**Hand-over note: visit to a gadget brand that sells only online**

They want a foldable pocket selfie quadcopter: a four-rotor camera drone that lives in a jacket pocket, unfolds by hand, films its owner and is flown from a phone over Wi-Fi. Most of their present drone returns are broken propellers, charging mistakes and goods that came apart in the parcel.

What they ask for:

- 100,000 a year, at 18 dollars ex works.
- Folded size within 160 × 70 × 35 mm.
- Under 100 g ready to fly, because one of their markets registers drones from that mass.
- 8 minutes (0.13 h) of hover per charge from a single 3.7 V lithium cell, at 14 W.
- With the cell at 3.7 V, full throttle lifts at least 1.25 times the weight, so that it still climbs late in a flight.
- Folded and shaken at 5 g in any direction, nothing swings out or drops off.
- Camera aimed by hand, from level to 70° down.
- The owner changes battery and propellers without tools.
- Use indoors and in calm air outdoors, 5 to 40 °C.
- Parcels go by air, so the cell needs a UN 38.3 test report.

What it must fit:

- Their 720p camera module: body 5.5 × 5.5 × 2.7 mm, lens barrel 4 mm across, 24-pole ribbon at the back.
- Their USB charging lead, which ends in a polarised BT2.0 plug with two 1.0 mm pins, 2.0 mm apart.

The maker is an injection moulder with hand-assembly benches. Its toolroom can take on one mould with side slides for this job; all others must simply open and shut. It has no ultrasonic welder, so joints are screwed, pressed or cemented.

# The design

## What the pocket and the air ask for

- **Hover.** I plan on 87 g, or 0.85 N. Ideal hover power falls as the propellers grow, so they should be as large as the fold allows.
- **Energy.** 14 W × 0.13 h / 3.7 V = 492 mAh, so I take a 500 mAh cell.
- **Shake.** An arm of about 7 g at 5 g, with all its mass taken at the rotor, pulls 0.007 × 5 × 9.81 × 40.5 = 14 N mm about its hinge. The 20 g battery pulls 1 N on its latch.
- **Lift.** On a fresh cell I expect 1.8 times the weight, or 0.38 N per rotor and 15 N mm at the hinge.

## Four 63 mm propellers in a 70 mm width

The arms swing level into recesses beside a narrow waist, which holds the battery with the flight board above it. The hinges stand at x ±50.8, y ±23 and the arms are 40.5 long. Open, the blade tips clear the shell by 3 mm.

| Choice | Taken | Alternative | Why it loses |
|---|---|---|---|
| Fold | Front arms 117°, rear 108°, on one level | All four by the same angle, in line | Folded rotors are 21 mm apart lengthwise and a blade is 31.5 long, so each would hit the other's hub |
| Fold | One level | Front and rear arms on two levels | Needs taller posts, though the pods already clear end to end by 3 mm |
| Drive | Motor lying in the arm, geared 22:9 | Same motor driving the propeller directly | 1.3 mN m / 0.54 mN m per A = 2.4 A in hover, against 1.3 A geared |
| Drive | 63 mm propellers | 45 mm, direct | Ideal power rises by 63/45 = 1.4 |
| Motor | Brushed | Brushless | Needs a three-phase driver for each motor; brushed needs one transistor. The price decides |

The unequal folds put the rotor rows 6.4 mm apart sideways, so the blades lie beside each other's hubs. The owner turns the propellers along the arms and folds the front pair first.

## Turning the drive through a right angle

A 7 × 20 coreless motor lies in each 9.4 mm wide arm. Its 9-tooth nylon pinion drives a 22-tooth acetal crown gear, module 0.3.

- **Torque.** The rotor needs 1.3 mN m in hover; the drive is rated at 1.5 and peaks at 2.2. Full throttle at 3.7 V needs about 1.3 × 1.5 = 2.0. On a fresh cell it is 1.3 × 1.8 = 2.3, just over the peak, though the 2.3 A it takes stays under the motor's 2.5 A limit. So the controller must cap lift at 2.2 / 1.3 = 1.7 times the weight, which the model doesn't have yet.
- **Heat.** The winding loses 0.35 ohm × 1.3² = 0.6 W. Vents along both arm edges let it out.
- **Bearings.** The 1.5 mm shaft runs in two oil-filled sintered bushes. The crown's hub ends are the thrust faces, with 0.2 end play.
- **Propellers.** They push on by thumb. The bore is 1.42 on the 1.5 shaft over 1.6 mm, with a looser guide ahead of it.

## A hinge that clicks and lets the wires through

Each arm turns on a hollow post, 5.0 mm across below and 3.6 above. The neck makes room for two 0.8 mm motor wires, which pass in a 0.9 mm gap round a sleeve. At 5.0 all the way up, the gap would be 0.2. An acetal ring caps the post and takes the lift.

An acetal leaf, 1.5 × 6.4 with 13.5 free, clicks into notches in the arm's root. Its stiffness is 3 × 2600 × 1.8 / 13.5³ = 5.7 N/mm. At 0.45 deflection it presses 2.6 N; riding between notches, at 0.95, it presses 5.4 N and is strained 1.2 %. With a new spring I estimate 40 N mm to leave the open stop and 23 to leave the folded one, against the 14 of the shake. Rotor drag on an open arm is only about 2 N mm.

## What the owner's fingers touch

The battery cassette enters from below on two sprung clips. Its keyed BT2.0 socket takes the aircraft's plug and the charging lead, one way round only.

The camera module sits in a drum on two pivots. O-rings 1.0 thick in 0.8 gaps hold its aim.

Both kinds of propeller fit any shaft, and with a pair swapped the drone flips at take-off with its blades turning. So each propeller has an A or a B sunk into both blades, and the shell has the matching letter over each hinge. In case an owner swaps them all the same, the controller stops all four motors once the drone tips past 60°. At that tilt even a fresh cell holds up only 1.8 × cos 60° = 0.9 of the weight, so no proper flight goes there.

## Pieces, materials and processes

At this volume moulds pay for every plastic piece.

| Pieces | Material | Process | What it asks of the shape |
|---|---|---|---|
| Lower body, upper shell | ABS | Injection moulding | Draft of 0.5 to 1°; openings where core meets cavity |
| Two trims, power button | ABS | Injection moulding | Parting follows the curved back |
| Arm halves | ABS | Injection moulding | Split on the motor's axis |
| Camera half | ABS | Injection moulding | One mould serves both sides |
| Cassette base, lid | ABS | Injection moulding | The base takes the one mould with slides |
| Hinge ring, detent spring, crown gear | Acetal | Injection moulding | Gates clear of running faces |
| Pinion | PA6 | Injection moulding | Gate on the end face |
| Propellers | PP | Injection moulding | Gate on the axis |
| Rotor shaft | Stainless 304 | Cut from ground wire, pointed on a header, knurled | One diameter |
| Foam pads | Open-cell foam | Die cutting | Flat |
| Two boards | FR4 | Etched, placed, reflowed | 0.8 thick |

Bought: motors, bushes, O-rings, screws, switch, lamps, antenna, connectors, camera module, and a cell complete with protection board and leads.

## Leads that cannot do harm

The Wi-Fi board sits in the nose and takes a five-wire link from the flight board. The motor wires leave each arm's root in a slack loop. Motor plugs have two poles, all with plus on pin 1; lamp plugs have three and are too wide for a motor's socket. A loop in the camera ribbon pays out as the camera tilts down.

## Assembly and repair

1. Press in bushes, pinions and crown gears; close each arm with two screws.
2. Fit springs, lamps, antenna and camera to the lower body.
3. Drop the arms on their posts and cap them.
4. Screw down the boards, plug in, and run each motor alone.
5. Cement trims and button to the shell, close it, and drive four screws up through the posts.
6. Push on the propellers, each by its letter, and click in the battery.

A damaged arm comes out after those four screws, its plug and its ring.

## Verdict on each target

| Target | Result |
|---|---|
| 160 × 70 × 35 folded | Met: 142 × 63 × 31.6 |
| Under 100 g | Met as drawn: 87 g; about 94 g with the larger cell, to be weighed |
| 14 W hover | Missed: 4.2 A × 3.7 V = 15.5 W |
| 8 minutes | Missed: 0.45 Ah / 4.2 A = 6.4 min on nine tenths of the charge |
| Lift of 1.25 at 3.7 V | To be tested; estimate 1.5, or 1.3 with a poor blade |
| 5 g shake | To be tested with aged springs, as acetal creeps; only drag holds the folded propellers, so the body may need a rest for the blades |
| Camera to 70° down | Met: 5° up to 78° down; holding friction to be tested |
| Battery and propellers without tools | Battery met: a 0.45 mm squeeze frees each clip; propellers push on by thumb, but pulling one off takes an estimated 15 to 37 N, to be tested; if too stiff, the hub needs a finger hold |
| Phone over Wi-Fi, calm air, 5 to 40 °C | To be tested, above all the range, and the propellers' grip and motors' heat when warm |
| UN 38.3 | Report to come from the cell's supplier |
| Returns | Charging: keyed plug; broken propellers and parcel drops to be tested |
| Camera module, charging lead | Met: pocket 5.7 × 5.7 × 2.9, lens bore 4.2, pins 1.0 at 2.0; the ribbon's width must be checked against its 5.5 slot |
| One mould with slides, no welding | Met: slides only for the cassette base; joints by screw, press or cement |
| 18 dollars | Not costed: parts, moulds and bench time must be added up; served by brushed motors, one upper arm half for all four arms and one camera half for both sides |

Still open:

- A knock of about 30 N on a rotor pod can yield a hinge post, because the stops bear on a short lever. They must reach farther along the arm, or the post be made stronger.
- A motor plug fits its neighbour's socket. Running each motor alone before closing finds this; the board still needs each arm's name by its socket.

What has to change before release; the model still has the 500 mAh cell and its present cassette:

- Eight minutes at 4.2 A needs about 620 mAh, and about 700 once the cell's own weight is counted. Such a cell is some 6 g heavier and 4 mm thicker, and with its taller cassette the drone comes to about 94 g. Hover then takes 4.2 × (94/87)^1.5 = 4.7 A, which nine tenths of the charge, 0.63 Ah, feeds for 8.0 minutes, with nothing to spare. But the estimated lift at 3.7 V falls from 1.5 to 1.4 times the weight, and with a poor blade from 1.3 to 1.2, which is under the 1.25. So the propellers' lift has to be measured first, and blade pitch or gearing changed if it's poor; then the space between battery and flight board has to be laid out anew.
- Hover at 15.5 W misses the 14 W, and the heavier cell would take it to 4.7 × 3.7 = 17.4 W. Question to the buyer: will a higher figure do if the eight minutes are kept?

design.py (build123d, millimetres) builds the pieces and their assembly, and ends with product, the parts list, where each made piece names the folder of its shop programs. Its other words: bodies: what moves as one, the first standing still; joins: how the copies of a body hold; joints: a tree, each at 0 in the pose drawn; after: joints that move first; holds_by: the pair that keeps a setting, or hand, or load; lifted: off the floor for this move; stops: copies that meet at the end of a range; couples: gears, screws, belts and cables; followers: pushed along until they touch; cables: drawn only; order: each copy with the way it comes from, and how far; show: about six seconds of the product at work; comes_out: pulls right out; bends: pressed aside as the other moves; limbs: a latch, tab or flap that bends as part of its piece; yearly: how many are made in a year; spec: the ratings, loads, sizes and flows of such a product; drives: what moves each axis; tools: tool points with their payload; balances: it walks, flies, swims or balances; tolerances: datums, sizes and fits that matter, by piece. Part 1 of 2:

FILE: design.py
import functools
import math

from build123d import *


# The nose points to -x. An outline is a list of corners (x, y, radius); most give the +y half only.
DRAFT = 1.0
RIB_DRAFT = 0.5
WALL = 1.0
FAR = 90  # beyond the body
LEAD_IN = 0.3  # chamfer at the mouth of a fit and on the end that enters it

# Thread-forming screws, 1.4 across
SCREW_PILOT = 1.1
SCREW_CLEAR = 1.6
SCREW_WELL = 2.9
SCREW_BOSS = 3.2

# Axes
HINGE_X, HINGE_Y = 50.8, 23.0
ARM_Z = 8.4  # split line of the arms
ARM_ANGLE = 68  # from the long axis, open
ARM_LENGTH = 40.5  # hinge to rotor
FOLD = {-1: 117, 1: 108}  # front, rear
CAMERA_X, CAMERA_Z = -68.2, 11.2
CAMERA_TILT = [-5, 78]

# Upper shell
SHELL_PLAN = [(-74, 6.7, 20), (-64, 22.2, 20), (-54, 28.4, 16), (10, 25.7, 500), (60, 28.7, 12), (68, 9, 40)]
SHELL_TOP_WALL, SHELL_SIDE_WALL = 1.2, 1.1
SHELL_BLEND, BLEND_RISE = 1.8, 0.2  # between the back and the skirt
DOME_HALF = 30
DOME = [  # x, height of the crown, the crease's y and height, height at DOME_HALF
    (-76, 16.7, 3, 16.66, 13.2), (-64, 21.1, 3, 21.06, 17.7), (-52, 24.6, 4, 24.54, 21.1), (-40, 27.2, 7.5, 26.8, 21.2),
    (-28, 29.1, 12, 27.8, 21.0), (-16, 30.3, 16, 27.6, 21.0), (-4, 31.0, 18.5, 26.8, 21.0), (8, 31.3, 20.3, 25.9, 21.3),
    (20, 31.3, 21.8, 25.1, 21.7), (32, 30.7, 23, 24.7, 22.3), (44, 29.0, 22.3, 24.8, 23.0), (56, 26.0, 18, 23.9, 21.8),
    (68, 21.6, 9, 21.0, 17.4), (80, 16.0, 3, 15.9, 11.0)]
SKIRT_Z = 13.4  # the corners come down to the arms
SKIRT = [(-FAR, 14.8), (-71, 14.8), (-61, 17), (-58.6, SKIRT_Z), (-44.8, SKIRT_Z), (-44.4, 20.2), (-15, 21.4), (43.7, 21.7),
         (44.1, SKIRT_Z), (59.5, SKIRT_Z), (61.5, 17), (FAR, 17)]  # lower edge: x, z
RECESS_ENDS = [[(-45, 27.3, 0), (-44.2, 18.1, 0), (-45.15, 18.1, 0), (-45.95, 27.3, 0)],
               [(44.3, 27.2, 0), (45.25, 27.2, 0), (44.2, 17.4, 1.5), (39.8, 17.4, 0), (39.8, 18.35, 0), (43.35, 18.35, 0.6)]]
FIELD_PLAN = [(-5.6, 6.3, 1.5), (-17, 7.1, 0.5), (-2, 13.2, 40), (28, 16.4, 120), (55, 14.3, 80), (72, 10, 0)]  # sunk middle of the back
FIELD_DEPTH = 0.8
GROOVE_WIDTH, GROOVE_DEPTH = 0.7, 0.25
WING_GROOVE = [(-69.4, 3, 0), (-63.8, 18.2, 36), (-52, 26.5, 0.6), (-2, 9.4, 0)]
PANEL_GROOVE = [(-37.2, 1.5, 0), (-34.8, 9.4, 1.5), (-8, 6.9, 0)]
TAIL_GROOVE = [(54, 13.8), (56, 0), (54, -13.8)]
BUTTON_X, BUTTON_D, BUTTON_RISE = 30, 9.6, 0.6
BUTTON_SLIT, BUTTON_NECK, BUTTON_ROOT = 0.6, 3.4, 38.5
BUTTON_STEM, BUTTON_PLAY = 2.0, 0.1
BUTTON_FOOT, BUTTON_FOOT_Z, BUTTON_PEG_X = (44.6, 5), 26.8, 42.3  # end and width
SHELL_BOSS = 4.2
FOAM_SEAT_D = 5.6  # ring that carries the barometer's foam

# Trims
TRIM_THICK, TRIM_GAP = 1.0, 0.05
TOP_TRIM_PLAN = [(-20, 17, 0), (41, 17, 14), (46.8, 6.5, 0.6), (23.3, 6.5, 3)]
NOSE_TRIM_PLAN = [(-73.3, 4.7, 0.6), (-28.3, 2.7, 2.2)]
TRIM_PEG, TRIM_PEG_LENGTH = 1.6, 1.4
TOP_TRIM_PEGS = [(x, side * y) for x, y in ((3, 9), (31, 11.5)) for side in (1, -1)]
NOSE_TRIM_PEGS = [(-61, 0), (-34, 0)]
PRESS, CRUSH, GLUE_GAP, PLAY = 0.04, 0.09, 0.15, 0.2  # on the diameter: bush seats, plastic ribs, glued and loose fits

# Lower body
FOOT_HEIGHT, FOOT_D = 0.5, 5.4
FLOOR, HULL_WALL = 1.1, 1.1
HULL_BLEND = 0.6  # round the belly
HULL_PLAN = [(-72.5, 6.3, 18.5), (-62.9, 21.1, 18.5), (-52.4, 27.6, 6), (-44.6, 27.6, 1.5), (-43.5, 13, 11), (-27.7, 13, 1.4),
             (-25.5, 10.5, 1), (-2.8, 10.5, 1), (-0.3, 12.5, 1.4), (35.5, 12.5, 13), (42.2, 27.6, 1.5), (54.5, 27.6, 4), (61.4, 21.2, 7),
             (66.5, 8.7, 38)]
CHIN = [(-FAR, 5.2, 0), (-64.2, 5.2, 2), (-59.7, FOOT_HEIGHT, 0), (FAR, FOOT_HEIGHT, 0)]  # underside: x, z, radius
DECK_Z = 21.5  # roof of the side recesses
DECK_PLAN = [(-41.4, 18.5, 0), (-18, 22, 60), (20, 22.3, 200), (37.6, 22.8, 0)]
RIM = [(-FAR, 15.4), (-71, 15.4), (-61, 18), (-52, 18), (-46, DECK_Z + WALL), (43, DECK_Z + WALL), (49, 18.4), (FAR, 18.4)]  # x, z
BROW_WIDTH, BROW_Z, BROW_DEPTH = 19, 11.5, 0.12  # shallow panel round the camera
LUG_Z = 3.35  # ledge under the arms
POST_D, POST_SEAT_D, POST_NECK, POST_SCREW_Z = 5.0, 7.2, 3.6, 6.6  # the neck leaves room for the wires
RING_D, RING_THICK, RING_SEAT = 6.8, 1.6, 0.8  # caps the post and takes the lift
STOP_TOP, STOP_RELIEF, BUTTRESS_THICK = 6.4, 0.15, 1.5  # the stops bear low, so a knock hardly bends the post
SWITCH_RIBS, SWITCH_RIB_LENGTH = (-3, 3), 19  # under the board, each side of the switch
NOTCH_WIDTH, NOTCH_BACK = 9.4, -66.2
CHEEK_BACK, CHEEK_FLARE_Z, CHEEK_FLARE = -64.2, 13.8, 25  # the flare squeezes the friction rings in
FINGER_NOTCH_WIDTH, FINGER_NOTCH_Z = 17.4, 8.6

# Battery well and lamps
WELL_PLAN = [(-25.3, 9.4, 0.6), (-2.3, 9.4, 1), (0.3, 11.5, 1), (27, 11.5, 4), (33, 9.4, 4), (45.3, 9.4, 0.6)]
WELL_TOP = 14.7
WELL_SINGLE_WALL = (-26.3, 32)  # between these the well's wall is the belly's
WELL_VENTS, WELL_VENT_SIZE = 7, (9, 3.2)
CATCH_WIDTH, CATCH_Y, CATCH_TOP, CATCH_SHAFT = 11, 10.85, 10.1, (10, 11.5)
LAMPS_X, LAMP_HOLE = (-55, 57), 2.0
LAMP_D, LAMP_SOCKET, LAMP_Z = 3.0, 5.2, 6.8  # seat of a T-1 lamp

# Detent springs
DETENT_ANGLE = {end: 180 - fold / 2 for end, fold in FOLD.items()}  # of the nose, from the arm's direction, open and folded
DETENT_OVER = 1.5  # each notch lies this far past its stop, so the nose rests on a flank and presses the arm home
DETENT_DEPTH, DETENT_FLANK, DETENT_PRELOAD = 0.5, 40, 0.45
DETENT_NOSE, DETENT_REACH, DETENT_RAMP = 2.0, 2.0, (0.7, 1.2)  # the ramp lets the arm push the nose aside on its way in
DETENT_THICK, DETENT_HEIGHT, DETENT_FREE, DETENT_ROOT = 1.5, 6.4, 13.5, 3.5
DETENT_Z = 1.9  # the leaf swings clear of the floor
DETENT_SKEW = {-1: 6, 1: 11}  # of the leaf, from the tangent
DETENT_BEAD, DETENT_GRIP, DETENT_HOLDER, DETENT_GUSSET = 2.1, 2.8, 4.2, 5.5

# Arms: x runs from the hinge to the rotor, z = 0 is the split line
ARM_WIDTH, ARM_HALF, ARM_WALL, ARM_EDGE = 9.4, 4.75, 1.12, 0.3
POD_PLAN = [(-6.1, 4.5, 0), (-4.3, 5.5, 0.6), (3.2, 5.5, 0.6), (9.2, 0, 0.6)]  # from the rotor axis
POD_BOTTOM, POD_SHOULDER, POD_TOP, POD_BEVEL = -5.7, 4.2, 5.7, 45
POD_CAP_PLAN = [(-7.9, 0, 0), (-4.2, 5.3, 0), (3.1, 5.3, 0), (8.8, 0, 0)]
POD_FOOT_PLAN, POD_FOOT_BEVEL = [(-8.1, 0, 0), (-4.1, 5.2, 0), (3.0, 5.2, 0), (8.7, 0, 0)], 0.8  # arrowhead underneath
POD_DISH_D, POD_DISH_Z = 5.6, 4.9
POD_SLOTS, POD_SLOT_WIDTH, POD_SLOT_HALF = [(1.3, 2.4), (3.2, 0.7)], 0.9, 2.2  # each: way from the pod's shoulder, depth
GEAR_ROOM_D, PINION_ROOM, HUB_ROOM_D, HUB_ROOM_X = 8.8, 4.4, 8.0, 3.2
POD_PEG_AT, POD_PEG_D, POD_PEG_HOLE, POD_PEG_LENGTH = (-3.7, 3.95), 1.2, 1.35, 1.6
POD_SCREW_X, POD_SCREW_Z = 5.7, -1.4
ARM_SCREW_X, ARM_SCREW_Z, ARM_BOSS = 12.1, 3.0, 4.6
ARM_SEAM_X, ARM_SEAM = 18.2, (0.4, 0.1)
TOP_VENTS = dict(first=20.8, pitch=1.85, count=4, width=0.8, reach=2.4, depth=3.0)
LOW_VENTS = dict(first=19.2, pitch=2.3, count=6, width=1.2, reach=2.3, depth=2.2)
VENT_SWEEP = 25
LOWER_EYE, UPPER_EYE = POST_D + 0.1, POST_NECK + PLAY  # 0.2 over the tapered post
SLEEVE_D, WIRE_WAY_D = 5.7, 7.5  # the wires lie between these, shut off from the eye
WIRE_WINDOW = (4.2, 2.4)  # width, height

# Rotor drive
MOTOR_D, MOTOR_LENGTH, MOTOR_NOSE, MOTOR_SHAFT, MOTOR_STICKOUT = 7, 20, 2.5, 1.0, 3.1
MOTOR_X = 35.5  # front face of the can
MOTOR_RPM, ROTOR_RPM = 65000, 17300  # on 3.7 V: the bare motor, and a rotor at full throttle
SADDLES_X = (16.6, 33.4)
MODULE, PINION_TEETH, CROWN_TEETH, PRESSURE_ANGLE = 0.3, 9, 22, 20
PINION_SHIFT, PINION_TIP, PINION_ROOT, PINION_LENGTH, PINION_LEAD_IN = 0.25, 1.7, 1.05, 2.4, 0.2
END_PLAY = 0.2  # as drawn the hub rests on the lower bush, the mesh's deepest; lift raises it to the upper bush
CROWN_RADII, CROWN_ROOT, CROWN_WEB, HUB_D = (3.2, 3.55, 3.9), 1.8, 0.8, 3.1
CROWN_TIPS, BACKLASHES = (1.12, 1.12, 1.18), (0.18, 0.08, 0.08)  # at each radius; the inner end is eased, so a lifted crown bears on its flanks
BUSH_BORE, BUSH_D, BUSH_LENGTH, BUSH_FLANGE_D, BUSH_FLANGE, BUSH_CHAMFER = 1.53, 3.0, 1.6, 4.0, 0.4, 0.2  # sold for a 1.5 shaft
BUSH_SEAT_Z, BUSH_BOSS = (-3.0, 3.3), 5.2
HUB_Z = (BUSH_SEAT_Z[0] + BUSH_FLANGE, BUSH_SEAT_Z[1] - BUSH_FLANGE - END_PLAY)
SHAFT_D, SHAFT_LENGTH, SHAFT_Z = 1.5, 15, -4.5
KNURL_Z, KNURL_BORE = (-1.8, 2.0), 0.02  # the bore is this much under the shaft; the knurl, 0.1 over it, is not drawn
RATIO = CROWN_TEETH / PINION_TEETH
HUB_LIMITS, SEAT_LIMITS, SHAFT_LIMITS = [-0.031, 0.031], [-0.05, 0.038], [-0.025, 0]  # pressed bores, bush seats and the ground wire

PROP_RADIUS, PROP_Z = 31.5, 5.3
PROP_HUB_D, PROP_TOP, PROP_NUB_D, PROP_NUB_TOP = 3.6, 6.0, 2.4, 7.4
PROP_PRESS, PROP_GRIP, PROP_GUIDE = 0.08, 1.6, 0.05  # a short, tight grip at the bore's end, pushed on by thumb
PROP_BORE_END = SHAFT_Z + SHAFT_LENGTH - PROP_Z
PROP_LEAD = 2.7  # straight leading edge, ahead of the axis
PROP_PLAN = [(PROP_RADIUS, PROP_LEAD, 1.5), (PROP_RADIUS, -2.8, 1.2), (8.2, -6.3, 1.2), (3.6, -PROP_LEAD, 2)]
PROP_PITCH, PROP_THICK, PROP_BLEND = (30, 18), (1.0, 0.9), 3.5  # root, tip
PROP_CAMBER, PROP_EDGE, PROP_MIDDLE = 0.07, 0.65, 1.5  # share of the chord; thickness at the edges and over the hub
PROP_POSE = {(-1, -1): 143.5, (-1, 1): 41.5, (1, 1): 151, (1, -1): 39}
PROP_PARKED = 2  # outward from its arm, for folding
PROP_LETTER_AT, PROP_LETTER_FLOOR = (12, -1.5), 0.75  # the floor is what a letter leaves of the blade
LETTERS = {  # A turns clockwise, B anticlockwise; the first outline is the letter's body, the others are its gaps
    -1: [[(-1.5, -1.8), (-0.4, 1.8), (0.4, 1.8), (1.5, -1.8)], [(-0.91, -2), (-0.61, -1), (0.61, -1), (0.91, -2)],
         [(-0.42, -0.4), (0, 0.98), (0.42, -0.4)]],
    1: [[(-1.4, -1.8, 0), (1.4, -1.8, 0.9), (1.4, 1.8, 0.9), (-1.4, 1.8, 0)], [(-0.8, -1.2), (0.75, -1.2), (0.75, -0.3), (-0.8, -0.3)],
        [(-0.8, 0.3), (0.75, 0.3), (0.75, 1.2), (-0.8, 1.2)]]}

# Camera: z is the tilt axis
DRUM_D, DRUM_HALF, BARREL_D, BARREL_X, APERTURE = 9.4, 3.9, 5.8, -5.6, 2.6
TRUNNION_D, TRUNNION_END, ORING_CORD = 2.5, 5.9, 1.0
SENSOR_SIZE, SENSOR_X, LENS_D, LENS_X = 5.5, (-1.4, 1.3), 4.0, -4.6
DRUM_PEG_AT, DRUM_PEG_D, RIBBON_SLOT = (2.75, 2.0), 1.0, 1.0
DRUM_STOP_RADIUS, DRUM_STOP_ANGLE = 5.8, (38, 52.6)

BATTERY_X = 10
CASE_LENGTH, CASE_WIDTH, CASE_HEIGHT, CASE_SPLIT = 70, 18, 14, 5.5
CASE_SLOT_PITCH, CASE_SLOT_SIZE, CASE_SLOTS = 6.8, (12, 3.8), 9
CASE_POST, CASE_POST_DEPTH = 1.3, 2.0
CASE_WINDOW = (-32.4, -29.2, 6.2, 7.6)  # in two corners of the lid: x, x, y, y
CLIP_WIDTH, CLIP_Y, CLIP_THICK, CLIP_TOP = 16, 9.8, 0.9, 11.6
CLIP_RIBS, CLIP_RIB_PITCH, CLIP_RIB_SIZE = 4, 1.9, (0.5, 1.0)
BARB_WIDTH, BARB_Y, BARB_Z = 10, 11.3, 9.7
SOCKET_X, SOCKET_BOSS, BOSS_TOP = 30, (8.6, 7.4), 18.2
PIN_PITCH, PIN_D, PIN_DEPTH = 2.0, 1.0, 3.4
SOCKET_BODY, SOCKET_NOSE, SOCKET_KEY = (6.0, 3.6, 2.8), (4.8, 2.4, 3.8), 1.0
SOCKET_FLANGE, SOCKET_Z = (7.0, 4.8, 1.0), 10.4
SOCKET_RIBS = (1.0, 2.2)  # the socket stands on them and its leads lie between: y, y
CELL_SIZE, CELL_X, CELL_BOARD = (52, 15, 10), -6, (4, 13.5, 3.6)
PAD_SIZE, PAD_CORNER = (6, 6, 3), 0.6
CELL_PADS_X = (-23.8, 10.2)

# Boards, with x and y as in the aircraft
BOARD_THICK = 0.8
FLIGHT_BOARD_X, FLIGHT_BOARD_WIDTH, FLIGHT_BOARD_Z = (-25, 44.5), 26, 22.7
FLIGHT_SCREWS = [(x, side * 7.1) for x in (-15.5, 41.5) for side in (1, -1)]
WIFI_BOARD_X, WIFI_BOARD_WIDTH, WIFI_BOARD_Z = (-60, -28), 22, 13.5
WIFI_SCREWS = [(-30.8, side * 8) for side in (1, -1)]
WIFI_RESTS = [(-57, side * 9.6) for side in (1, -1)]
RADIO_AT = (-43, 2)
ANTENNA_X, ANTENNA_SIZE = -40, (20, 6, 0.3)
BOARD_CORNER, PIN_HOLE = 1.5, 1.2
SWITCH_HEIGHT, SWITCH_TRAVEL = 4.3, 0.25
BAROMETER_AT, BAROMETER_HEIGHT = (-8, 0), 0.95
FOAM_SQUEEZE = 0.9  # closing the shell presses the foam onto the barometer's port
PLUG_PITCH, PLUG_DEPTH, PLUG_HEIGHT = 1.2, 4.4, 1.6  # Pico-EZmate
MOTOR_SOCKETS = {(end, side): (35.5 if end > 0 else -21.8, side * 9.4, end * 90) for end in (-1, 1) for side in (-1, 1)}  # x, y, turn
LAMP_SOCKETS = [(1, 9.6, -90), (13, -9.6, 90)]
LAMP_POLES, LAMP_PINS = 3, (1, 3)  # cathode and anode, with an empty pole between: too wide for a motor's socket
LINK_SOCKETS = [(-21.8, 0, -90), (-31.2, 0, 90)]  # flight board, Wi-Fi board
WIRE_D, MOTOR_WIRE_D, CELL_WIRE_D = 0.6, 0.8, 1.5  # AWG 32, 28 and 20
CORNERS = {(-1, -1): "front left", (-1, 1): "front right", (1, 1): "rear right", (1, -1): "rear left"}

FLOOR_Z = FOOT_HEIGHT + FLOOR
RING_Z = ARM_Z + ARM_HALF + PLAY
POST_TOP, RING_TOP = RING_Z + RING_SEAT, RING_Z + RING_THICK
SOCKET_SHOULDER = SOCKET_Z + SOCKET_FLANGE[2] + SOCKET_BODY[2]
FLIGHT_BOARD_TOP = FLIGHT_BOARD_Z + BOARD_THICK
WIFI_BOARD_TOP = WIFI_BOARD_Z + BOARD_THICK
FOAM_Z = FLIGHT_BOARD_TOP + BAROMETER_HEIGHT - FOAM_SQUEEZE
HINGES = [(end * HINGE_X, side * HINGE_Y) for end, side in CORNERS]
BASED = (Align.CENTER, Align.CENTER, Align.MIN)
HUNG = (Align.CENTER, Align.CENTER, Align.MAX)


def level(z):
    return Plane.XY.offset(z)


def both_sides(half):
    return [*half, *[(x, -y, r) for x, y, r in half[::-1] if y]]


def on_side(corners, side, end=1):
    return [(end * x, side * y, r) for x, y, r in corners]


def rectangle(x0, x1, y0, y1, radius=0):
    return [(x0, y0, radius), (x1, y0, radius), (x1, y1, radius), (x0, y1, radius)]


def outline(corners, z=0, grow=0):
    """The level face inside rounded corners, moved outward by grow."""
    points = [Vector(c[0], c[1], z) for c in corners]
    radii = [c[2] if len(c) > 2 else 0 for c in corners]
    if sum(a.cross(b).Z for a, b in zip(points, points[1:] + points[:1])) < 0:
        points, radii = points[::-1], radii[::-1]
    bends = []
    for before, point, after, radius in zip(points[-1:] + points, points, points[1:] + points[:1], radii):
        a, b = (point - before).normalized(), (after - point).normalized()
        turn = math.atan2(a.cross(b).Z, a.dot(b))
        point += Vector(a.Y + b.Y, -a.X - b.X) * (grow / (1 + a.dot(b)))
        radius = max(radius + math.copysign(1, turn) * grow, 0) if radius else 0
        run = radius * math.tan(abs(turn) / 2)
        crest = point + (b - a).normalized() * (radius / math.cos(turn / 2) - radius) if radius else None
        bends.append((point - a * run, crest, point + b * run))
    edges = []
    for (start, crest, end), following in zip(bends, bends[1:] + bends[:1]):
        if crest is not None:
            edges.append(Edge.make_three_point_arc(start, crest, end))
        if (following[0] - end).length > 1e-6:
            edges.append(Edge.make_line(end, following[0]))
    return Face(Wire(edges))


def drafted(face, to, draft=DRAFT):
    """A level face extruded to a height. It narrows by the draft on the way, or widens if that is negative."""
    start = face.center().Z
    solid = Solid.extrude(face, (0, 0, to - start))
    sides = [f for f in solid.faces() if abs(f.normal_at().Z) < 0.5]
    return solid.draft(sides, Plane((0, 0, start), z_dir=(0, 0, to - start)), draft)


def stud(x, y, d, start, to, draft=RIB_DRAFT):
    """A drafted round boss or core pin, d across where it starts."""
    taper = abs(to - start) * math.tan(math.radians(draft))
    return Solid.make_cone(d / 2, d / 2 - taper, abs(to - start), Plane((x, y, start), z_dir=(0, 0, to - start)))


def lead_in(x, y, d, z, way, size=LEAD_IN):
    """The chamfer at the mouth of a bore that runs from z up (1) or down (-1)."""
    return stud(x, y, d + 2 * size, z, z + way * (size + 0.1), 45)


def beyond_line(line, z, grow=0):
    """All that lies between a line of the side view and the height z, right across the body."""
    face = Plane.XZ.offset(-FAR) * outline([*line, (FAR, z), (-FAR, z)], grow=grow)
    return Solid.extrude(face, (0, -2 * FAR, 0))


def heading(end, side):
    """Direction of an open arm, from +x."""
    return side * (90 - end * (90 - ARM_ANGLE))


def arm_place(end, side):
    return Location((end * HINGE_X, side * HINGE_Y, ARM_Z), (0, 0, heading(end, side)))


def polar(radius, angle):
    return Vector(radius, 0).rotate(Axis.Z, angle)


def dome_curves(x, crown, crease_y, crease_z, rim_z):
    """A section of the back: a flank, the middle between the creases, and the other flank."""
    bulge = (crown - rim_z) * (1 - crease_y / DOME_HALF) ** 2 / 2
    flank = [(crease_y, crease_z), ((crease_y + DOME_HALF) / 2, (crease_z + rim_z) / 2 + bulge), (DOME_HALF, rim_z)]
    curves = [[(-y, z) for y, z in flank[::-1]], [(-crease_y, crease_z), (0, 2 * crown - crease_z), flank[0]], flank]
    return [Edge.make_bezier(*[(x, y, z) for y, z in curve]) for curve in curves]


def under_curves(sections):
    """The loft of all that lies between these sections and the ground."""
    wires = []
    for curves in sections:
        left, right = curves[0] @ 0, curves[-1] @ 1
        box = [right, (right.X, right.Y, 0), (left.X, left.Y, 0), left]
        wires.append(Wire([*curves, *[Edge.make_line(a, b) for a, b in zip(box, box[1:])]]))
    return Solid.make_loft(wires)


@functools.cache
def dome(drop=0):
    """The solid under the back's surface, or under that surface lowered."""
    return dome().translate((0, 0, -drop)) if drop else under_curves(dome_curves(*section) for section in DOME)


def smooth_dome():
    """The dome without its creases and a little higher. The blend round the back is struck from it."""
    lines = [Wire(dome_curves(*section)) for section in DOME]
    steps = [i / 20 for i in range(21)]
    return under_curves([Edge.make_spline([line @ t for t in steps], parameters=steps)] for line in lines).translate((0, 0, BLEND_RISE))


def dome_height(x, y):
    return max(point.Z for point, _ in dome().find_intersection_points(Axis((x, y, 0), (0, 0, 1))))


def above_dome(face, drop):
    """What stands on a plan outline above the lowered dome."""
    return Solid.extrude(face, (0, 0, 40)).cut(dome(drop))


def shell_room(depth=1.0):
    """The inside of the upper shell; a depth under 1 ends within the wall."""
    with BuildPart() as room:
        add(drafted(outline(both_sides(SHELL_PLAN), SKIRT_Z - 1, -depth * SHELL_SIDE_WALL), 35))
        add(dome(depth * SHELL_TOP_WALL), mode=Mode.INTERSECT)
        field = outline(both_sides(FIELD_PLAN), 5, depth * SHELL_SIDE_WALL)
        add(above_dome(field, FIELD_DEPTH + depth * SHELL_TOP_WALL), mode=Mode.SUBTRACT)
    return room.part


def panel_grooves():
    """The grooves round the wings and the middle panel, and the bed of the nose trim."""
    with BuildSketch() as grooves:
        for corners in (WING_GROOVE, PANEL_GROOVE):
            add(outline(both_sides(corners), 0, GROOVE_WIDTH / 2))
            add(outline(both_sides(corners), 0, -GROOVE_WIDTH / 2), mode=Mode.SUBTRACT)
        add(outline(both_sides(NOSE_TRIM_PLAN), 0, 0.1))
    return grooves.face().translate((0, 0, 5))


def letter(hand, x, y, z):
    """The letter of a propeller as a level face, with its top toward -x."""
    body, *gaps = [outline(corners) for corners in LETTERS[hand]]
    with BuildSketch() as plan:
        add(body)
        add(gaps, mode=Mode.SUBTRACT)
    return Pos(x, y, z) * Rot(0, 0, 90) * plan.face()


def keyhole(grow):
    """The power button and its springy neck."""
    with BuildSketch() as plan:
        with Locations((BUTTON_X, 0)):
            Circle(BUTTON_D / 2 + grow)
            Rectangle(BUTTON_ROOT + WALL + grow / 6 - BUTTON_X, BUTTON_NECK + 2 * grow, align=(Align.MIN, Align.CENTER))
    return plan.face().translate((0, 0, 5))


def button_foot(start):
    return outline(rectangle(start, BUTTON_FOOT[0], -BUTTON_FOOT[1] / 2, BUTTON_FOOT[1] / 2, 0.5), BUTTON_FOOT_Z)


def make_upper_shell():
    with BuildPart() as shell:
        add(drafted(outline(both_sides(SHELL_PLAN), SKIRT_Z - 0.5), 35))
        add(smooth_dome(), mode=Mode.INTERSECT)
        fillet(shell.faces().sort_by(Axis.Z)[-1].edges(), SHELL_BLEND)
        add(dome(), mode=Mode.INTERSECT)
        add(shell_room(), mode=Mode.SUBTRACT)
        add(beyond_line(SKIRT, 0), mode=Mode.SUBTRACT)

        # Panels of the back
        add(above_dome(outline(both_sides(FIELD_PLAN), 5), FIELD_DEPTH), mode=Mode.SUBTRACT)
        add(above_dome(panel_grooves(), GROOVE_DEPTH), mode=Mode.SUBTRACT)
        with BuildSketch(level(5), mode=Mode.PRIVATE) as tail_groove:
            with BuildLine():
                ThreePointArc(*TAIL_GROOVE)
            trace(line_width=GROOVE_WIDTH)
        add(above_dome(tail_groove.face(), FIELD_DEPTH + GROOVE_DEPTH), mode=Mode.SUBTRACT)

        # Over each hinge, the letter of that arm's propeller
        for end, side in CORNERS:
            add(above_dome(letter(-end * side, end * HINGE_X, side * HINGE_Y, 5), GROOVE_DEPTH), mode=Mode.SUBTRACT)

        # Keyhole for the power button, and the pad and peg for its foot
        extrude(keyhole(BUTTON_SLIT), amount=35, dir=(0, 0, 1), mode=Mode.SUBTRACT)
        add(drafted(button_foot(BUTTON_ROOT + WALL + 0.3), 31, -DRAFT) & dome(FIELD_DEPTH + SHELL_TOP_WALL / 2))
        with Locations((BUTTON_PEG_X, 0, BUTTON_FOOT_Z)):
            Cylinder(TRIM_PEG / 2, WALL, align=HUNG)

        # Walls that close the recesses above the arms, screw bosses, and fingers over the camera's trunnions
        hanging = [stud(x, y, SHELL_BOSS, RING_TOP, 30, -RIB_DRAFT) for x, y in HINGES]
        for side in (1, -1):
            hanging += [drafted(outline(on_side(plan, side), SKIRT_Z + 0.2), 30, -RIB_DRAFT) for plan in RECESS_ENDS]
            finger = rectangle(CAMERA_X - 1.1, CAMERA_X + 1.1, NOTCH_WIDTH / 2 + 0.1, NOTCH_WIDTH / 2 + 0.1 + WALL)
            hanging.append(drafted(outline(on_side(finger, side), CAMERA_Z + (TRUNNION_D + PLAY) / 2), 30, -RIB_DRAFT))
        add([solid & dome(SHELL_TOP_WALL / 2) for solid in hanging])
        add([stud(x, y, SCREW_PILOT, RING_TOP, dome_height(x, y) - SHELL_TOP_WALL - 0.2) for x, y in HINGES], mode=Mode.SUBTRACT)
        add([lead_in(x, y, SCREW_PILOT, RING_TOP, 1) for x, y in HINGES], mode=Mode.SUBTRACT)

        # The barometer's foam is stuck under this ring, so only its bare, open face meets the sensor
        seat = FOAM_Z + PAD_SIZE[2]
        ring = stud(*BAROMETER_AT, FOAM_SEAT_D, seat, 32, -DRAFT).cut(stud(*BAROMETER_AT, FOAM_SEAT_D - 2 * WALL, seat, 32, DRAFT))
        add(ring & dome(FIELD_DEPTH + WALL / 4))
        with Locations(*[(x, y, 15) for x, y in TOP_TRIM_PEGS + NOSE_TRIM_PEGS]):
            Cylinder((TRIM_PEG + GLUE_GAP) / 2, 20, align=BASED, mode=Mode.SUBTRACT)
    return shell.part


def make_power_button():
    with BuildPart() as button:
        add(above_dome(keyhole(0), FIELD_DEPTH + WALL))
        add(dome(FIELD_DEPTH), mode=Mode.INTERSECT)
        add(stud(BUTTON_X, 0, BUTTON_D - 0.4, 28, 33, 3).cut(dome(FIELD_DEPTH + WALL / 2)) & dome(FIELD_DEPTH - BUTTON_RISE))
        add(stud(BUTTON_X, 0, BUTTON_STEM, dome_height(BUTTON_X, 0) - FIELD_DEPTH - WALL / 2, FLIGHT_BOARD_TOP + SWITCH_HEIGHT + BUTTON_PLAY))

        # Step down to the foot that is cemented under the shell
        riser = outline(rectangle(BUTTON_ROOT, BUTTON_ROOT + WALL - 0.05, 0.05 - BUTTON_NECK / 2, BUTTON_NECK / 2 - 0.05), BUTTON_FOOT_Z)
        add(Solid.extrude(riser, (0, 0, 5)) & dome(FIELD_DEPTH + WALL / 2))
        extrude(button_foot(BUTTON_ROOT), amount=-WALL)
        with Locations((BUTTON_PEG_X, 0, BUTTON_FOOT_Z)):
            Cylinder((TRIM_PEG + GLUE_GAP) / 2, WALL, align=HUNG, mode=Mode.SUBTRACT)
    return button.part


def trim(plan, seat, pegs):
    """A thin panel that lies on the dome, seat below its surface."""
    with BuildPart() as panel:
        add(above_dome(plan, seat - TRIM_GAP))
        add(dome(seat - TRIM_GAP - TRIM_THICK), mode=Mode.INTERSECT)
        for x, y in pegs:
            with Locations((x, y, dome_height(x, y) - seat + TRIM_THICK / 2)):
                Cylinder(TRIM_PEG / 2, TRIM_PEG_LENGTH + TRIM_THICK / 2, align=HUNG)
    return panel.part


def make_top_trim():
    plan = outline(both_sides(FIELD_PLAN), 5, -0.1) & outline(both_sides(TOP_TRIM_PLAN), 5)
    return trim(plan.face(), FIELD_DEPTH, TOP_TRIM_PEGS)


def make_nose_trim():
    return trim(outline(both_sides(NOSE_TRIM_PLAN), 5), GROOVE_DEPTH, NOSE_TRIM_PEGS)


def hull(inset=0, floor=0):
    """The lower body's outer shape, or the room within walls and floor of these thicknesses."""
    solid = drafted(outline(both_sides(HULL_PLAN), 0, -inset), 30, -RIB_DRAFT)
    return solid.cut(beyond_line(CHIN, -5, floor))


def well(grow=0):
    return drafted(outline(both_sides(WELL_PLAN), 0, grow), WELL_TOP + grow, RIB_DRAFT)


def well_housing(grow):
    """The battery well with this much of its walls and roof."""
    front, back = WELL_SINGLE_WALL
    across = rectangle(front + WALL - grow, back - WALL + grow, -20, 20)
    top = WELL_TOP + grow
    return [drafted(outline(across, top), 0, -RIB_DRAFT), drafted(outline(both_sides(WELL_PLAN[-3:]), top, grow), 0, -RIB_DRAFT)]


def arm_opening(end, side):
    """The gap in the wall that an arm swings through. Up to STOP_TOP the wall's two ends lie against the arm's flanks as its stops."""
    shut, reach, rooms = ARM_ANGLE + FOLD[end], 14 if end > 0 else 10, []
    for z, gap in ((LUG_Z, 0), (STOP_TOP, STOP_RELIEF)):
        half = ARM_WIDTH / 2 - (ARM_Z - z) * math.tan(math.radians(DRAFT)) + gap
        opened, folded = polar(half, ARM_ANGLE - 90), polar(half, shut + 90)
        points = [opened, opened + polar(10, ARM_ANGLE), Vector(-reach - gap, 9 + gap), folded + polar(reach + gap, shut), folded]
        rooms.append(drafted(outline(on_side([(HINGE_X + p.X, HINGE_Y + p.Y, 0) for p in points], side, end), z), 30, -DRAFT))
    return rooms


def buttress(end, side):
    """A rib along the open arm that widens its stop and ties it to the floor."""
    near = ARM_WIDTH / 2 - STOP_RELIEF
    points = [polar(across, ARM_ANGLE - 90) + polar(along, ARM_ANGLE) for along, across, _ in rectangle(0.5, 8, near, near + BUTTRESS_THICK)]
    plan = on_side([(HINGE_X + p.X, HINGE_Y + p.Y, 0) for p in points], side, end)
    return drafted(outline(plan, STOP_TOP), FLOOR_Z - 0.3, -RIB_DRAFT) & hull(WALL / 2, FLOOR / 2)


def camera_notch():
    return drafted(outline(rectangle(-FAR, NOTCH_BACK, -NOTCH_WIDTH / 2 + 0.05, NOTCH_WIDTH / 2 - 0.05), 5), 30, -RIB_DRAFT)


def catch_shaft(side):
    """The room above a battery catch, open through the well's roof."""
    plan = rectangle(BATTERY_X - CATCH_WIDTH / 2, BATTERY_X + CATCH_WIDTH / 2, *CATCH_SHAFT)
    return drafted(outline(on_side(plan, side), CATCH_TOP), WELL_TOP + 2, -RIB_DRAFT)


def detent_place(end, side):
    """A detent spring's leaf runs along x from the origin, and its nose points along -y, into the arm's root."""
    hand = end * side
    way = heading(end, side) - hand * DETENT_ANGLE[end]
    bend = way - hand * DETENT_SKEW[end]
    nose = polar(ARM_WIDTH / 2 - DETENT_DEPTH + DETENT_NOSE / 2, way)
    at = Vector(end * HINGE_X, side * HINGE_Y, DETENT_Z + DETENT_HEIGHT / 2) + nose + polar(DETENT_REACH - DETENT_NOSE / 2 - DETENT_PRELOAD, bend)
    return Location(at, (0, 0, bend - 90)) * Rot(0, 0 if hand > 0 else 180, 0)


def detent_plan(end, side, *bounds):
    """A rectangle in a detent spring's own x and y, as corners in the aircraft's."""
    return [tuple((detent_place(end, side) * Pos(x, y)).position)[:2] for x, y, _ in rectangle(*bounds)]


def detent_holder(end, side):
    """A block on the floor for a detent spring's root, with a gusset each way. At the rear it leans on the battery well."""
    mouth, tail, half = DETENT_FREE, DETENT_FREE + DETENT_ROOT + WALL, DETENT_HOLDER / 2
    ribs = [(mouth, tail, -half, half + WALL * (end > 0)), (mouth, mouth + WALL, 0, DETENT_GUSSET), (tail - WALL, tail, -DETENT_GUSSET, 0)]
    with BuildSketch(level(DETENT_Z + DETENT_HEIGHT)) as plan:
        for rib in ribs:
            add(outline(detent_plan(end, side, *rib)))
    return drafted(plan.sketch.face(), FLOOR_Z - 0.3, -RIB_DRAFT) & hull(WALL / 2, FLOOR / 2)


def detent_slot(end, side):
    """The slot that grips the root and locks its bead."""
    half, grip, top = (DETENT_THICK - CRUSH) / 2, DETENT_Z + DETENT_GRIP, DETENT_Z + DETENT_HEIGHT
    slot = detent_plan(end, side, DETENT_FREE - 0.5, DETENT_FREE + DETENT_ROOT + 0.05, -half, half)
    bead = (detent_place(end, side) * Pos(DETENT_FREE + DETENT_ROOT / 2, 0)).position
    return [Solid.extrude(outline(slot, grip), (0, 0, -DETENT_GRIP)), drafted(outline(slot, grip), top, -RIB_DRAFT),
            drafted(outline(slot, top - 2 * LEAD_IN), top, -30), stud(bead.X, bead.Y, DETENT_BEAD - CRUSH, DETENT_Z, top, -RIB_DRAFT)]


def hinge_post(x, y):
    """The seat, the post for the lower eye with a bevel at its root, a cone, and the neck for the upper eye."""
    seat, cone, lean = ARM_Z - ARM_HALF, ARM_Z - (POST_D - POST_NECK) / 2, math.tan(math.radians(RIB_DRAFT))
    post = lambda z: (POST_D / 2 - (z - FLOOR_Z) * lean, z)
    neck = POST_NECK / 2 - (POST_TOP - ARM_Z) * lean
    profile = [(0, FLOOR_Z - 0.3), (POST_SEAT_D / 2 + 0.04, FLOOR_Z - 0.3), (POST_SEAT_D / 2, seat),
               (post(seat)[0] + LEAD_IN, seat), post(seat + LEAD_IN), post(cone),
               (POST_NECK / 2, ARM_Z), (neck, POST_TOP - LEAD_IN), (neck - LEAD_IN, POST_TOP), (0, POST_TOP)]
    return Solid.revolve(Plane.XZ * outline(profile), 360, Axis.Z).translate((x, y, 0))


def make_lower_body():
    with BuildPart() as body:
        add(hull())
        fillet(body.faces().sort_by(Axis.Z)[0].edges().sort_by(Axis.X)[1:], HULL_BLEND)
        add(drafted(outline(both_sides(DECK_PLAN), DECK_Z + WALL), DECK_Z, DRAFT))
        add(hull(HULL_WALL, FLOOR).cut(*well_housing(WALL)), mode=Mode.SUBTRACT)
        add(beyond_line(RIM, 40), mode=Mode.SUBTRACT)

        # Holders of the detent springs
        add([detent_holder(*corner) for corner in CORNERS])
        for corner in CORNERS:
            add(detent_slot(*corner), mode=Mode.SUBTRACT)

        # Battery well, with vents, a window for the socket, finger notches and catches
        add(well(), mode=Mode.SUBTRACT)
        with BuildSketch(level(WELL_TOP - 0.5)):
            with Locations((BATTERY_X, 0)), GridLocations(CASE_SLOT_PITCH, 0, WELL_VENTS, 1):
                SlotOverall(*WELL_VENT_SIZE, rotation=90)
            with Locations((BATTERY_X + SOCKET_X, 0)):
                RectangleRounded(SOCKET_BOSS[0] + 0.6, SOCKET_BOSS[1] + 0.6, 0.6)
        extrude(amount=2, mode=Mode.SUBTRACT)
        notch = rectangle(BATTERY_X - FINGER_NOTCH_WIDTH / 2, BATTERY_X + FINGER_NOTCH_WIDTH / 2, -15, 15)
        add(drafted(outline(notch), FINGER_NOTCH_Z), mode=Mode.SUBTRACT)
        with BuildSketch(Plane.YZ.offset(BATTERY_X)):
            Polygon((CATCH_Y, CATCH_TOP), (CATCH_Y, CATCH_TOP - 0.4), (12, FINGER_NOTCH_Z + 0.2), (12, CATCH_TOP), align=None)
            mirror(about=Plane.YZ)
        extrude(amount=CATCH_WIDTH / 2 - 0.3, both=True)
        add([catch_shaft(side) for side in (1, -1)], mode=Mode.SUBTRACT)

        # Hinges: buttress, opening, hollow post with a neck on a seat, ring foot
        add([buttress(*corner) for corner in CORNERS])
        for rooms in zip(*[arm_opening(*corner) for corner in CORNERS]):
            add(list(rooms), mode=Mode.SUBTRACT)
        for x, y in HINGES:
            add(hinge_post(x, y))
            add(stud(x, y, FOOT_D, FOOT_HEIGHT, 0, 20))
            add(stud(x, y, SCREW_WELL, POST_SCREW_Z, 0, -RIB_DRAFT), mode=Mode.SUBTRACT)
            add(stud(x, y, SCREW_CLEAR, POST_TOP, POST_SCREW_Z, -RIB_DRAFT), mode=Mode.SUBTRACT)

        # Camera: cheeks with slots for the trunnions, and the notch between them
        cheeks = rectangle(-FAR, CHEEK_BACK, -NOTCH_WIDTH / 2 - FLOOR, NOTCH_WIDTH / 2 + FLOOR)
        add(drafted(outline(cheeks, RIM[0][1] - 0.4), 0, -RIB_DRAFT) & hull(WALL / 2, FLOOR / 2))
        add(camera_notch(), mode=Mode.SUBTRACT)
        between = rectangle(NOTCH_BACK - 1, CHEEK_BACK + 1, -NOTCH_WIDTH / 2 + 0.1, NOTCH_WIDTH / 2 - 0.1)
        add(drafted(outline(between, 2), 30, -RIB_DRAFT) & hull(HULL_WALL, FLOOR), mode=Mode.SUBTRACT)
        with BuildSketch(Plane.XZ):
            with Locations((CAMERA_X, CAMERA_Z)):
                seat = (TRUNNION_D + PLAY) / 2
                Circle(seat)
                slot = [(seat, 0), (seat + 0.05, CHEEK_FLARE_Z - CAMERA_Z), (seat + 0.8, 5)]
                Polygon(*slot, *[(-x, z) for x, z in slot[::-1]], align=None)
        extrude(amount=TRUNNION_END + 0.3, both=True, mode=Mode.SUBTRACT)
        flare = rectangle(CAMERA_X - 2, CHEEK_BACK + 1, -NOTCH_WIDTH / 2, NOTCH_WIDTH / 2)
        add(drafted(outline(flare, CHEEK_FLARE_Z), RIM[0][1], -CHEEK_FLARE), mode=Mode.SUBTRACT)
        brow = drafted(outline(rectangle(-FAR, CAMERA_X, -BROW_WIDTH / 2, BROW_WIDTH / 2), BROW_Z), 17, -25)
        add(brow.cut(hull(BROW_DEPTH)), mode=Mode.SUBTRACT)

        # Bosses and ribs for the boards, sockets for the lamps
        for points, foot, top in ((FLIGHT_SCREWS, WELL_TOP + WALL / 2, FLIGHT_BOARD_Z), (WIFI_SCREWS, FLOOR_Z - 0.3, WIFI_BOARD_Z)):
            add([stud(x, y, SCREW_BOSS, top, foot, -RIB_DRAFT) for x, y in points])
            add([stud(x, y, SCREW_PILOT, top, top - 4.5) for x, y in points], mode=Mode.SUBTRACT)
            add([lead_in(x, y, SCREW_PILOT, top, -1) for x, y in points], mode=Mode.SUBTRACT)
        for x in SWITCH_RIBS:
            rib = rectangle(BUTTON_X + x - WALL / 2, BUTTON_X + x + WALL / 2, -SWITCH_RIB_LENGTH / 2, SWITCH_RIB_LENGTH / 2)
            add(drafted(outline(rib, FLIGHT_BOARD_Z), WELL_TOP + WALL / 2, -RIB_DRAFT))
        add([stud(x, y, 1.6, WIFI_BOARD_Z, FLOOR_Z - 0.3, -DRAFT) for x, y in WIFI_RESTS])
        add([stud(x, 0, LAMP_SOCKET, LAMP_Z - 1, FLOOR_Z - 0.3, -DRAFT) for x in LAMPS_X])
        with BuildSketch(level(LAMP_Z - 1)):
            with Locations(*[(x, 0) for x in LAMPS_X]):
                Circle((LAMP_D + GLUE_GAP) / 2)
        extrude(amount=-2.8, mode=Mode.SUBTRACT)
        add([stud(x, 0, LAMP_D + GLUE_GAP, LAMP_Z - 3.8, FLOOR_Z, 3) for x in LAMPS_X], mode=Mode.SUBTRACT)
        with Locations(*[(x, 0, FLOOR_Z) for x in LAMPS_X]):
            Cylinder(LAMP_HOLE / 2, FLOOR_Z, align=HUNG, mode=Mode.SUBTRACT)
    return body.part


def make_hinge_ring():
    """It caps the post, and the body screw clamps it under the shell's boss."""
    with BuildPart() as ring:
        Cylinder(RING_D / 2, RING_THICK, align=BASED)
        Hole((SCREW_CLEAR + PLAY) / 2)
        Cylinder(POST_NECK / 2, RING_SEAT, align=BASED, mode=Mode.SUBTRACT)
        add(lead_in(0, 0, POST_NECK, 0, 1), mode=Mode.SUBTRACT)
    return ring.part


def make_detent_spring():
    across, along = DETENT_RAMP
    radius, half = DETENT_NOSE / 2, DETENT_HEIGHT / 2
    with BuildPart() as spring:
        with BuildSketch():
            Rectangle(DETENT_FREE + DETENT_ROOT, DETENT_THICK, align=(Align.MIN, Align.CENTER))
            Rectangle(DETENT_NOSE, DETENT_THICK)
            with Locations((DETENT_FREE + DETENT_ROOT / 2, 0)):
                Circle(DETENT_BEAD / 2)
        extrude(amount=half, both=True)

        # The nose has a ramp on each end, since left and right springs stand opposite ways up
        side = [(radius - across, half), (radius, half - along)]
        profile = outline([(0, half), *side, *[(r, -z) for r, z in side[::-1]], (0, -half)])
        with Locations((0, radius - DETENT_REACH)):
            add(Solid.revolve(Plane.YZ * profile, 360, Axis.Z))
    return spring.part


def at_rotor(corners):
    return [(ARM_LENGTH + x, y, r) for x, y, r in corners]


def beam(top, inset=0):
    """The box of an arm half with its round root, from the split line to top."""
    half = ARM_WIDTH / 2
    return drafted(outline(both_sides([(-half, half, half), (ARM_LENGTH - 3.5, half, 0)]), 0, -inset), top)


def arm_room(way, start):
    """The inside of the upper (1) or lower (-1) half: wire way and motor bay, pinion room, gear room."""
    half, depth = ARM_WIDTH / 2 - ARM_WALL, way * (ARM_HALF - ARM_WALL)
    bay = [(start, half, 1), (MOTOR_X + 0.05, half, 0)]
    neck = rectangle(MOTOR_X - 1, ARM_LENGTH - 2, -PINION_ROOM / 2, PINION_ROOM / 2)
    rooms = [drafted(outline(both_sides(bay)), depth, RIB_DRAFT), drafted(outline(neck), depth, RIB_DRAFT)]
    if way > 0:
        return [*rooms, stud(0, 0, WIRE_WAY_D, 0, depth), stud(ARM_LENGTH, 0, GEAR_ROOM_D, 0, depth)]
    radius = HUB_ROOM_D / 2
    pod = both_sides(at_rotor([(-radius, radius, radius), (HUB_ROOM_X, radius, 2.4)]))
    return [*rooms, drafted(outline(pod), POD_BOTTOM + ARM_WALL, RIB_DRAFT)]


def saddles(way):
    """Ribs that clamp the motor's can, and the stop behind it."""
    with BuildPart() as ribs:
        for x in SADDLES_X:
            add(drafted(outline(rectangle(x, x + 1.2, -4, 4), way * 1.6), way * (ARM_HALF - 0.5), -RIB_DRAFT))
        with Locations(Location((MOTOR_X + 1, 0, 0), (0, 90, 0))):
            Cylinder((MOTOR_D - CRUSH) / 2, MOTOR_LENGTH + 2, align=HUNG, mode=Mode.SUBTRACT)
        back = MOTOR_X - MOTOR_LENGTH - PLAY
        add(drafted(outline(rectangle(back - WALL, back, -1.5, 1.5), way * 2.0), way * (ARM_HALF - 0.5), -RIB_DRAFT))
    return ribs.solids()


def vents(way, first, pitch, count, width, reach, depth):
    """Swept slots through both long edges of an arm half."""
    inner, outer = ARM_WIDTH / 2 - reach, ARM_WIDTH / 2 + 0.5
    sweep = -way * (outer - inner) * math.tan(math.radians(VENT_SWEEP))
    slots = []
    for i in range(count):
        x = first + i * pitch
        plan = [(x + sweep - width / 2, inner, 0), (x + sweep + width / 2, inner, 0), (x + width / 2, outer, 0), (x - width / 2, outer, 0)]
        slots += [drafted(outline(on_side(plan, side), way * (ARM_HALF - depth)), way * (ARM_HALF + 0.5), -RIB_DRAFT) for side in (1, -1)]
    return slots


def pod_slots(way):
    """Two upright slots in each nose face of the pod, open to the split line."""
    shoulder, tip = (Vector(x, y) for x, y, _ in at_rotor(POD_PLAN[2:]))
    along = (tip - shoulder).normalized()
    inward = Vector(along.Y, -along.X)
    slots = []
    for place, depth in POD_SLOTS:
        points = [shoulder + along * s + inward * t for s, t, _ in rectangle(place - POD_SLOT_WIDTH / 2, place + POD_SLOT_WIDTH / 2, -0.3, depth)]
        slots += [drafted(outline(on_side([(p.X, p.Y, 0) for p in points], side)), way * POD_SLOT_HALF) for side in (1, -1)]
    return slots


def wire_window():
    return drafted(outline(rectangle(-6, -2, -WIRE_WINDOW[0] / 2, WIRE_WINDOW[0] / 2)), WIRE_WINDOW[1])


def pod_pegs():
    return [(ARM_LENGTH + POD_PEG_AT[0], side * POD_PEG_AT[1], 0) for side in (1, -1)]

def detent_notch(angle):
    """A V in the arm's root. Its flank holds the spring's nose DETENT_DEPTH deep when the arm is on its stop."""
    flank, nose = math.radians(DETENT_FLANK), polar(ARM_WIDTH / 2 - DETENT_DEPTH + DETENT_NOSE / 2, DETENT_OVER)
    apex = nose.X - DETENT_NOSE / 2 / math.cos(flank) - nose.Y * math.tan(flank)
    corners = [(apex, 0, DETENT_NOSE / 4), (apex + 2, 2 / math.tan(flank), 0), (apex + 2, -2 / math.tan(flank), 0)]
    return drafted(outline(corners), -ARM_HALF, -RIB_DRAFT).rotate(Axis.Z, angle)


def lower_half(end):
    """The front (-1) and rear (1) halves differ only in their notches, as their folds do."""
    seat = BUSH_SEAT_Z[0]
    with BuildPart() as half:
        add(beam(-ARM_HALF))
        chamfer(half.edges().group_by(Axis.Z)[0], ARM_EDGE)
        add(drafted(outline(both_sides(at_rotor(POD_PLAN))), -ARM_HALF))
        with BuildPart():
            add(drafted(outline(both_sides(at_rotor(POD_FOOT_PLAN)), -POD_SHOULDER), POD_BOTTOM))
            chamfer(edges().group_by(Axis.Z)[0].sort_by(Axis.X)[:2], POD_FOOT_BEVEL)
            chamfer(edges().group_by(Axis.Z)[0].sort_by(Axis.X)[2:], ARM_EDGE)
        add(arm_room(-1, POST_D / 2 + 1.6), mode=Mode.SUBTRACT)
        add(saddles(-1))
        add(vents(-1, **LOW_VENTS) + pod_slots(-1), mode=Mode.SUBTRACT)

        # Eye on the post, with the two notches of the detent
        add(stud(0, 0, LOWER_EYE, 0, -ARM_HALF, -RIB_DRAFT), mode=Mode.SUBTRACT)
        add(lead_in(0, 0, LOWER_EYE + 0.1, -ARM_HALF, 1), mode=Mode.SUBTRACT)
        add([detent_notch(side * (DETENT_ANGLE[end] - DETENT_OVER)) for side in (1, -1)], mode=Mode.SUBTRACT)

        # Seat of the lower bush
        add(stud(ARM_LENGTH, 0, BUSH_BOSS, seat, POD_BOTTOM + 0.5, -DRAFT))
        with Locations((ARM_LENGTH, 0, seat)):
            Cylinder((BUSH_D - PRESS) / 2, BUSH_LENGTH + 0.1, align=HUNG, mode=Mode.SUBTRACT)
            Cylinder(SHAFT_D / 2 + 0.1, 5, align=HUNG, mode=Mode.SUBTRACT)
        add(lead_in(ARM_LENGTH, 0, BUSH_D - PRESS, seat, -1), mode=Mode.SUBTRACT)

        # Screws and pegs
        add(stud(ARM_SCREW_X, 0, SCREW_BOSS, 0, 0.5 - ARM_HALF, -RIB_DRAFT))
        add([stud(ARM_SCREW_X, 0, SCREW_PILOT, 0, ARM_WALL - ARM_HALF), lead_in(ARM_SCREW_X, 0, SCREW_PILOT, 0, -1)], mode=Mode.SUBTRACT)
        add(stud(ARM_LENGTH + POD_SCREW_X, 0, SCREW_WELL, POD_SCREW_Z, POD_BOTTOM, -RIB_DRAFT), mode=Mode.SUBTRACT)
        with Locations((ARM_LENGTH + POD_SCREW_X, 0, 0)):
            Cylinder(SCREW_CLEAR / 2, 2, align=HUNG, mode=Mode.SUBTRACT)
        with Locations(*pod_pegs()):
            Cylinder(POD_PEG_HOLE / 2, POD_PEG_LENGTH + 0.4, align=HUNG, mode=Mode.SUBTRACT)
    return half.part


def make_arm_lower():
    return lower_half(-1)


def make_rear_arm_lower():
    return lower_half(1)


def make_arm_upper():
    seat = BUSH_SEAT_Z[1]
    with BuildPart() as half:
        add(beam(ARM_HALF))
        chamfer(half.edges().group_by(Axis.Z)[-1], ARM_EDGE)
        add(drafted(outline(both_sides(at_rotor(POD_PLAN))), POD_SHOULDER))
        add(drafted(outline(both_sides(at_rotor(POD_CAP_PLAN)), POD_SHOULDER), POD_TOP, POD_BEVEL))
        add(stud(ARM_LENGTH, 0, POD_DISH_D, POD_DISH_Z, POD_TOP + 0.2, -35), mode=Mode.SUBTRACT)
        add(arm_room(1, -1), mode=Mode.SUBTRACT)
        add(saddles(1))
        add(vents(1, **TOP_VENTS) + pod_slots(1), mode=Mode.SUBTRACT)
        seam = Solid.make_box(ARM_SEAM[0], 12, ARM_HALF, Plane((ARM_SEAM_X, -6, 0.4)))
        add(seam.cut(beam(ARM_HALF - ARM_SEAM[1], ARM_SEAM[1])), mode=Mode.SUBTRACT)

        # Sleeve with the eye for the post's neck; the wires pass round it and leave by the window behind
        add(wire_window(), mode=Mode.SUBTRACT)
        add(stud(0, 0, SLEEVE_D, 0, ARM_HALF - 0.5, -RIB_DRAFT))
        add([stud(0, 0, UPPER_EYE, 0, ARM_HALF), lead_in(0, 0, UPPER_EYE, 0, 1)], mode=Mode.SUBTRACT)

        # Seat of the upper bush
        add(stud(ARM_LENGTH, 0, BUSH_BOSS, seat, ARM_HALF - 0.5, -DRAFT))
        with Locations((ARM_LENGTH, 0, seat)):
            Cylinder((BUSH_D - PRESS) / 2, 3, align=BASED, mode=Mode.SUBTRACT)
        add(lead_in(ARM_LENGTH, 0, BUSH_D - PRESS, seat, 1), mode=Mode.SUBTRACT)

        # Screws and pegs
        add(stud(ARM_SCREW_X, 0, ARM_BOSS, 0, ARM_HALF - 0.5, -RIB_DRAFT))
        add(stud(ARM_SCREW_X, 0, SCREW_WELL, ARM_SCREW_Z, ARM_HALF, -DRAFT), mode=Mode.SUBTRACT)
        with Locations((ARM_SCREW_X, 0, 0)):
            Cylinder(SCREW_CLEAR / 2, ARM_SCREW_Z, align=BASED, mode=Mode.SUBTRACT)
        add(stud(ARM_LENGTH + POD_SCREW_X, 0, SCREW_PILOT, 0, 4.2), mode=Mode.SUBTRACT)
        with Locations(*pod_pegs()):
            Cylinder(POD_PEG_D / 2, POD_PEG_LENGTH, align=HUNG)
        chamfer(half.edges().group_by(Axis.Z)[0], LEAD_IN)
    return half.part


def flank_angle(radius):
    """Half the angle that a pinion tooth fills at a radius, before backlash."""
    pressure = math.radians(PRESSURE_ANGLE)
    base = MODULE * PINION_TEETH / 2 * math.cos(pressure)
    local = math.acos(min(base / radius, 1))
    at_pitch = (math.pi / 2 + 2 * PINION_SHIFT * math.tan(pressure)) / PINION_TEETH
    return at_pitch + (math.tan(pressure) - pressure) - (math.tan(local) - local), local


def make_pinion():
    """It is pressed on until the ram meets the end of the motor's shaft."""
    base = MODULE * PINION_TEETH / 2 * math.cos(math.radians(PRESSURE_ANGLE))
    radii = (PINION_ROOT, base, (base + PINION_TIP) / 2, PINION_TIP)
    with BuildPart() as pinion:
        with BuildSketch():
            with BuildLine():
                for i in range(PINION_TEETH):
                    middle, step = i * 360 / PINION_TEETH, 360 / PINION_TEETH
                    rising, falling = ([polar(r, middle + way * math.degrees(flank_angle(r)[0])) for r in radii] for way in (-1, 1))
                    for flank in (rising, falling):
                        Line(*flank[:2])
                        ThreePointArc(*flank[1:])
                    Line(rising[-1], falling[-1])
                    Line(falling[0], rising[0].rotate(Axis.Z, step))
            make_face()
            Circle((MOTOR_SHAFT - KNURL_BORE / 2) / 2, mode=Mode.SUBTRACT)
        extrude(amount=PINION_LENGTH)
        add(lead_in(0, 0, MOTOR_SHAFT, 0, 1, PINION_LEAD_IN), mode=Mode.SUBTRACT)
    return pinion.part


def crown_tooth():
    """A face-gear tooth along +x. At each radius it is the rack that rolls on the pinion there."""
    sections = []
    for radius, tip, backlash in zip(CROWN_RADII, CROWN_TIPS, BACKLASHES):
        rolling = radius / RATIO
        half_angle, pressure = flank_angle(rolling)
        half = lambda z: math.pi * radius / CROWN_TEETH - rolling * half_angle - backlash / 2 + (z - rolling) * math.tan(pressure)
        top = CROWN_ROOT + 0.02
        points = [(-half(top), top), (-half(tip), tip), (half(tip), tip), (half(top), top)]
        sections.append(Wire.make_polygon([(radius, y, z) for y, z in points]))
    return Solid.make_loft(sections)


def make_crown_gear():
    """The two ends of its hub are the rotor's thrust faces, so its place on the shaft sets neither mesh nor end play."""
    with BuildPart() as gear:
        with BuildSketch(level(CROWN_ROOT)):
            Circle(CROWN_RADII[-1] + 0.1)
        extrude(amount=CROWN_WEB)
        add(stud(0, 0, HUB_D, HUB_Z[1], HUB_Z[0]))
        with PolarLocations(0, CROWN_TEETH, 180 / CROWN_TEETH):
            add(crown_tooth())
        Hole((SHAFT_D - KNURL_BORE) / 2)
        add(lead_in(0, 0, SHAFT_D - KNURL_BORE, HUB_Z[0], 1), mode=Mode.SUBTRACT)
    return gear.part


def make_rotor_shaft():
    """Ground wire of one diameter, knurled only under the crown gear."""
    with BuildPart() as shaft:
        Cylinder(SHAFT_D / 2, SHAFT_LENGTH, align=BASED)
        chamfer(shaft.edges().filter_by(GeomType.CIRCLE), LEAD_IN)
    return shaft.part
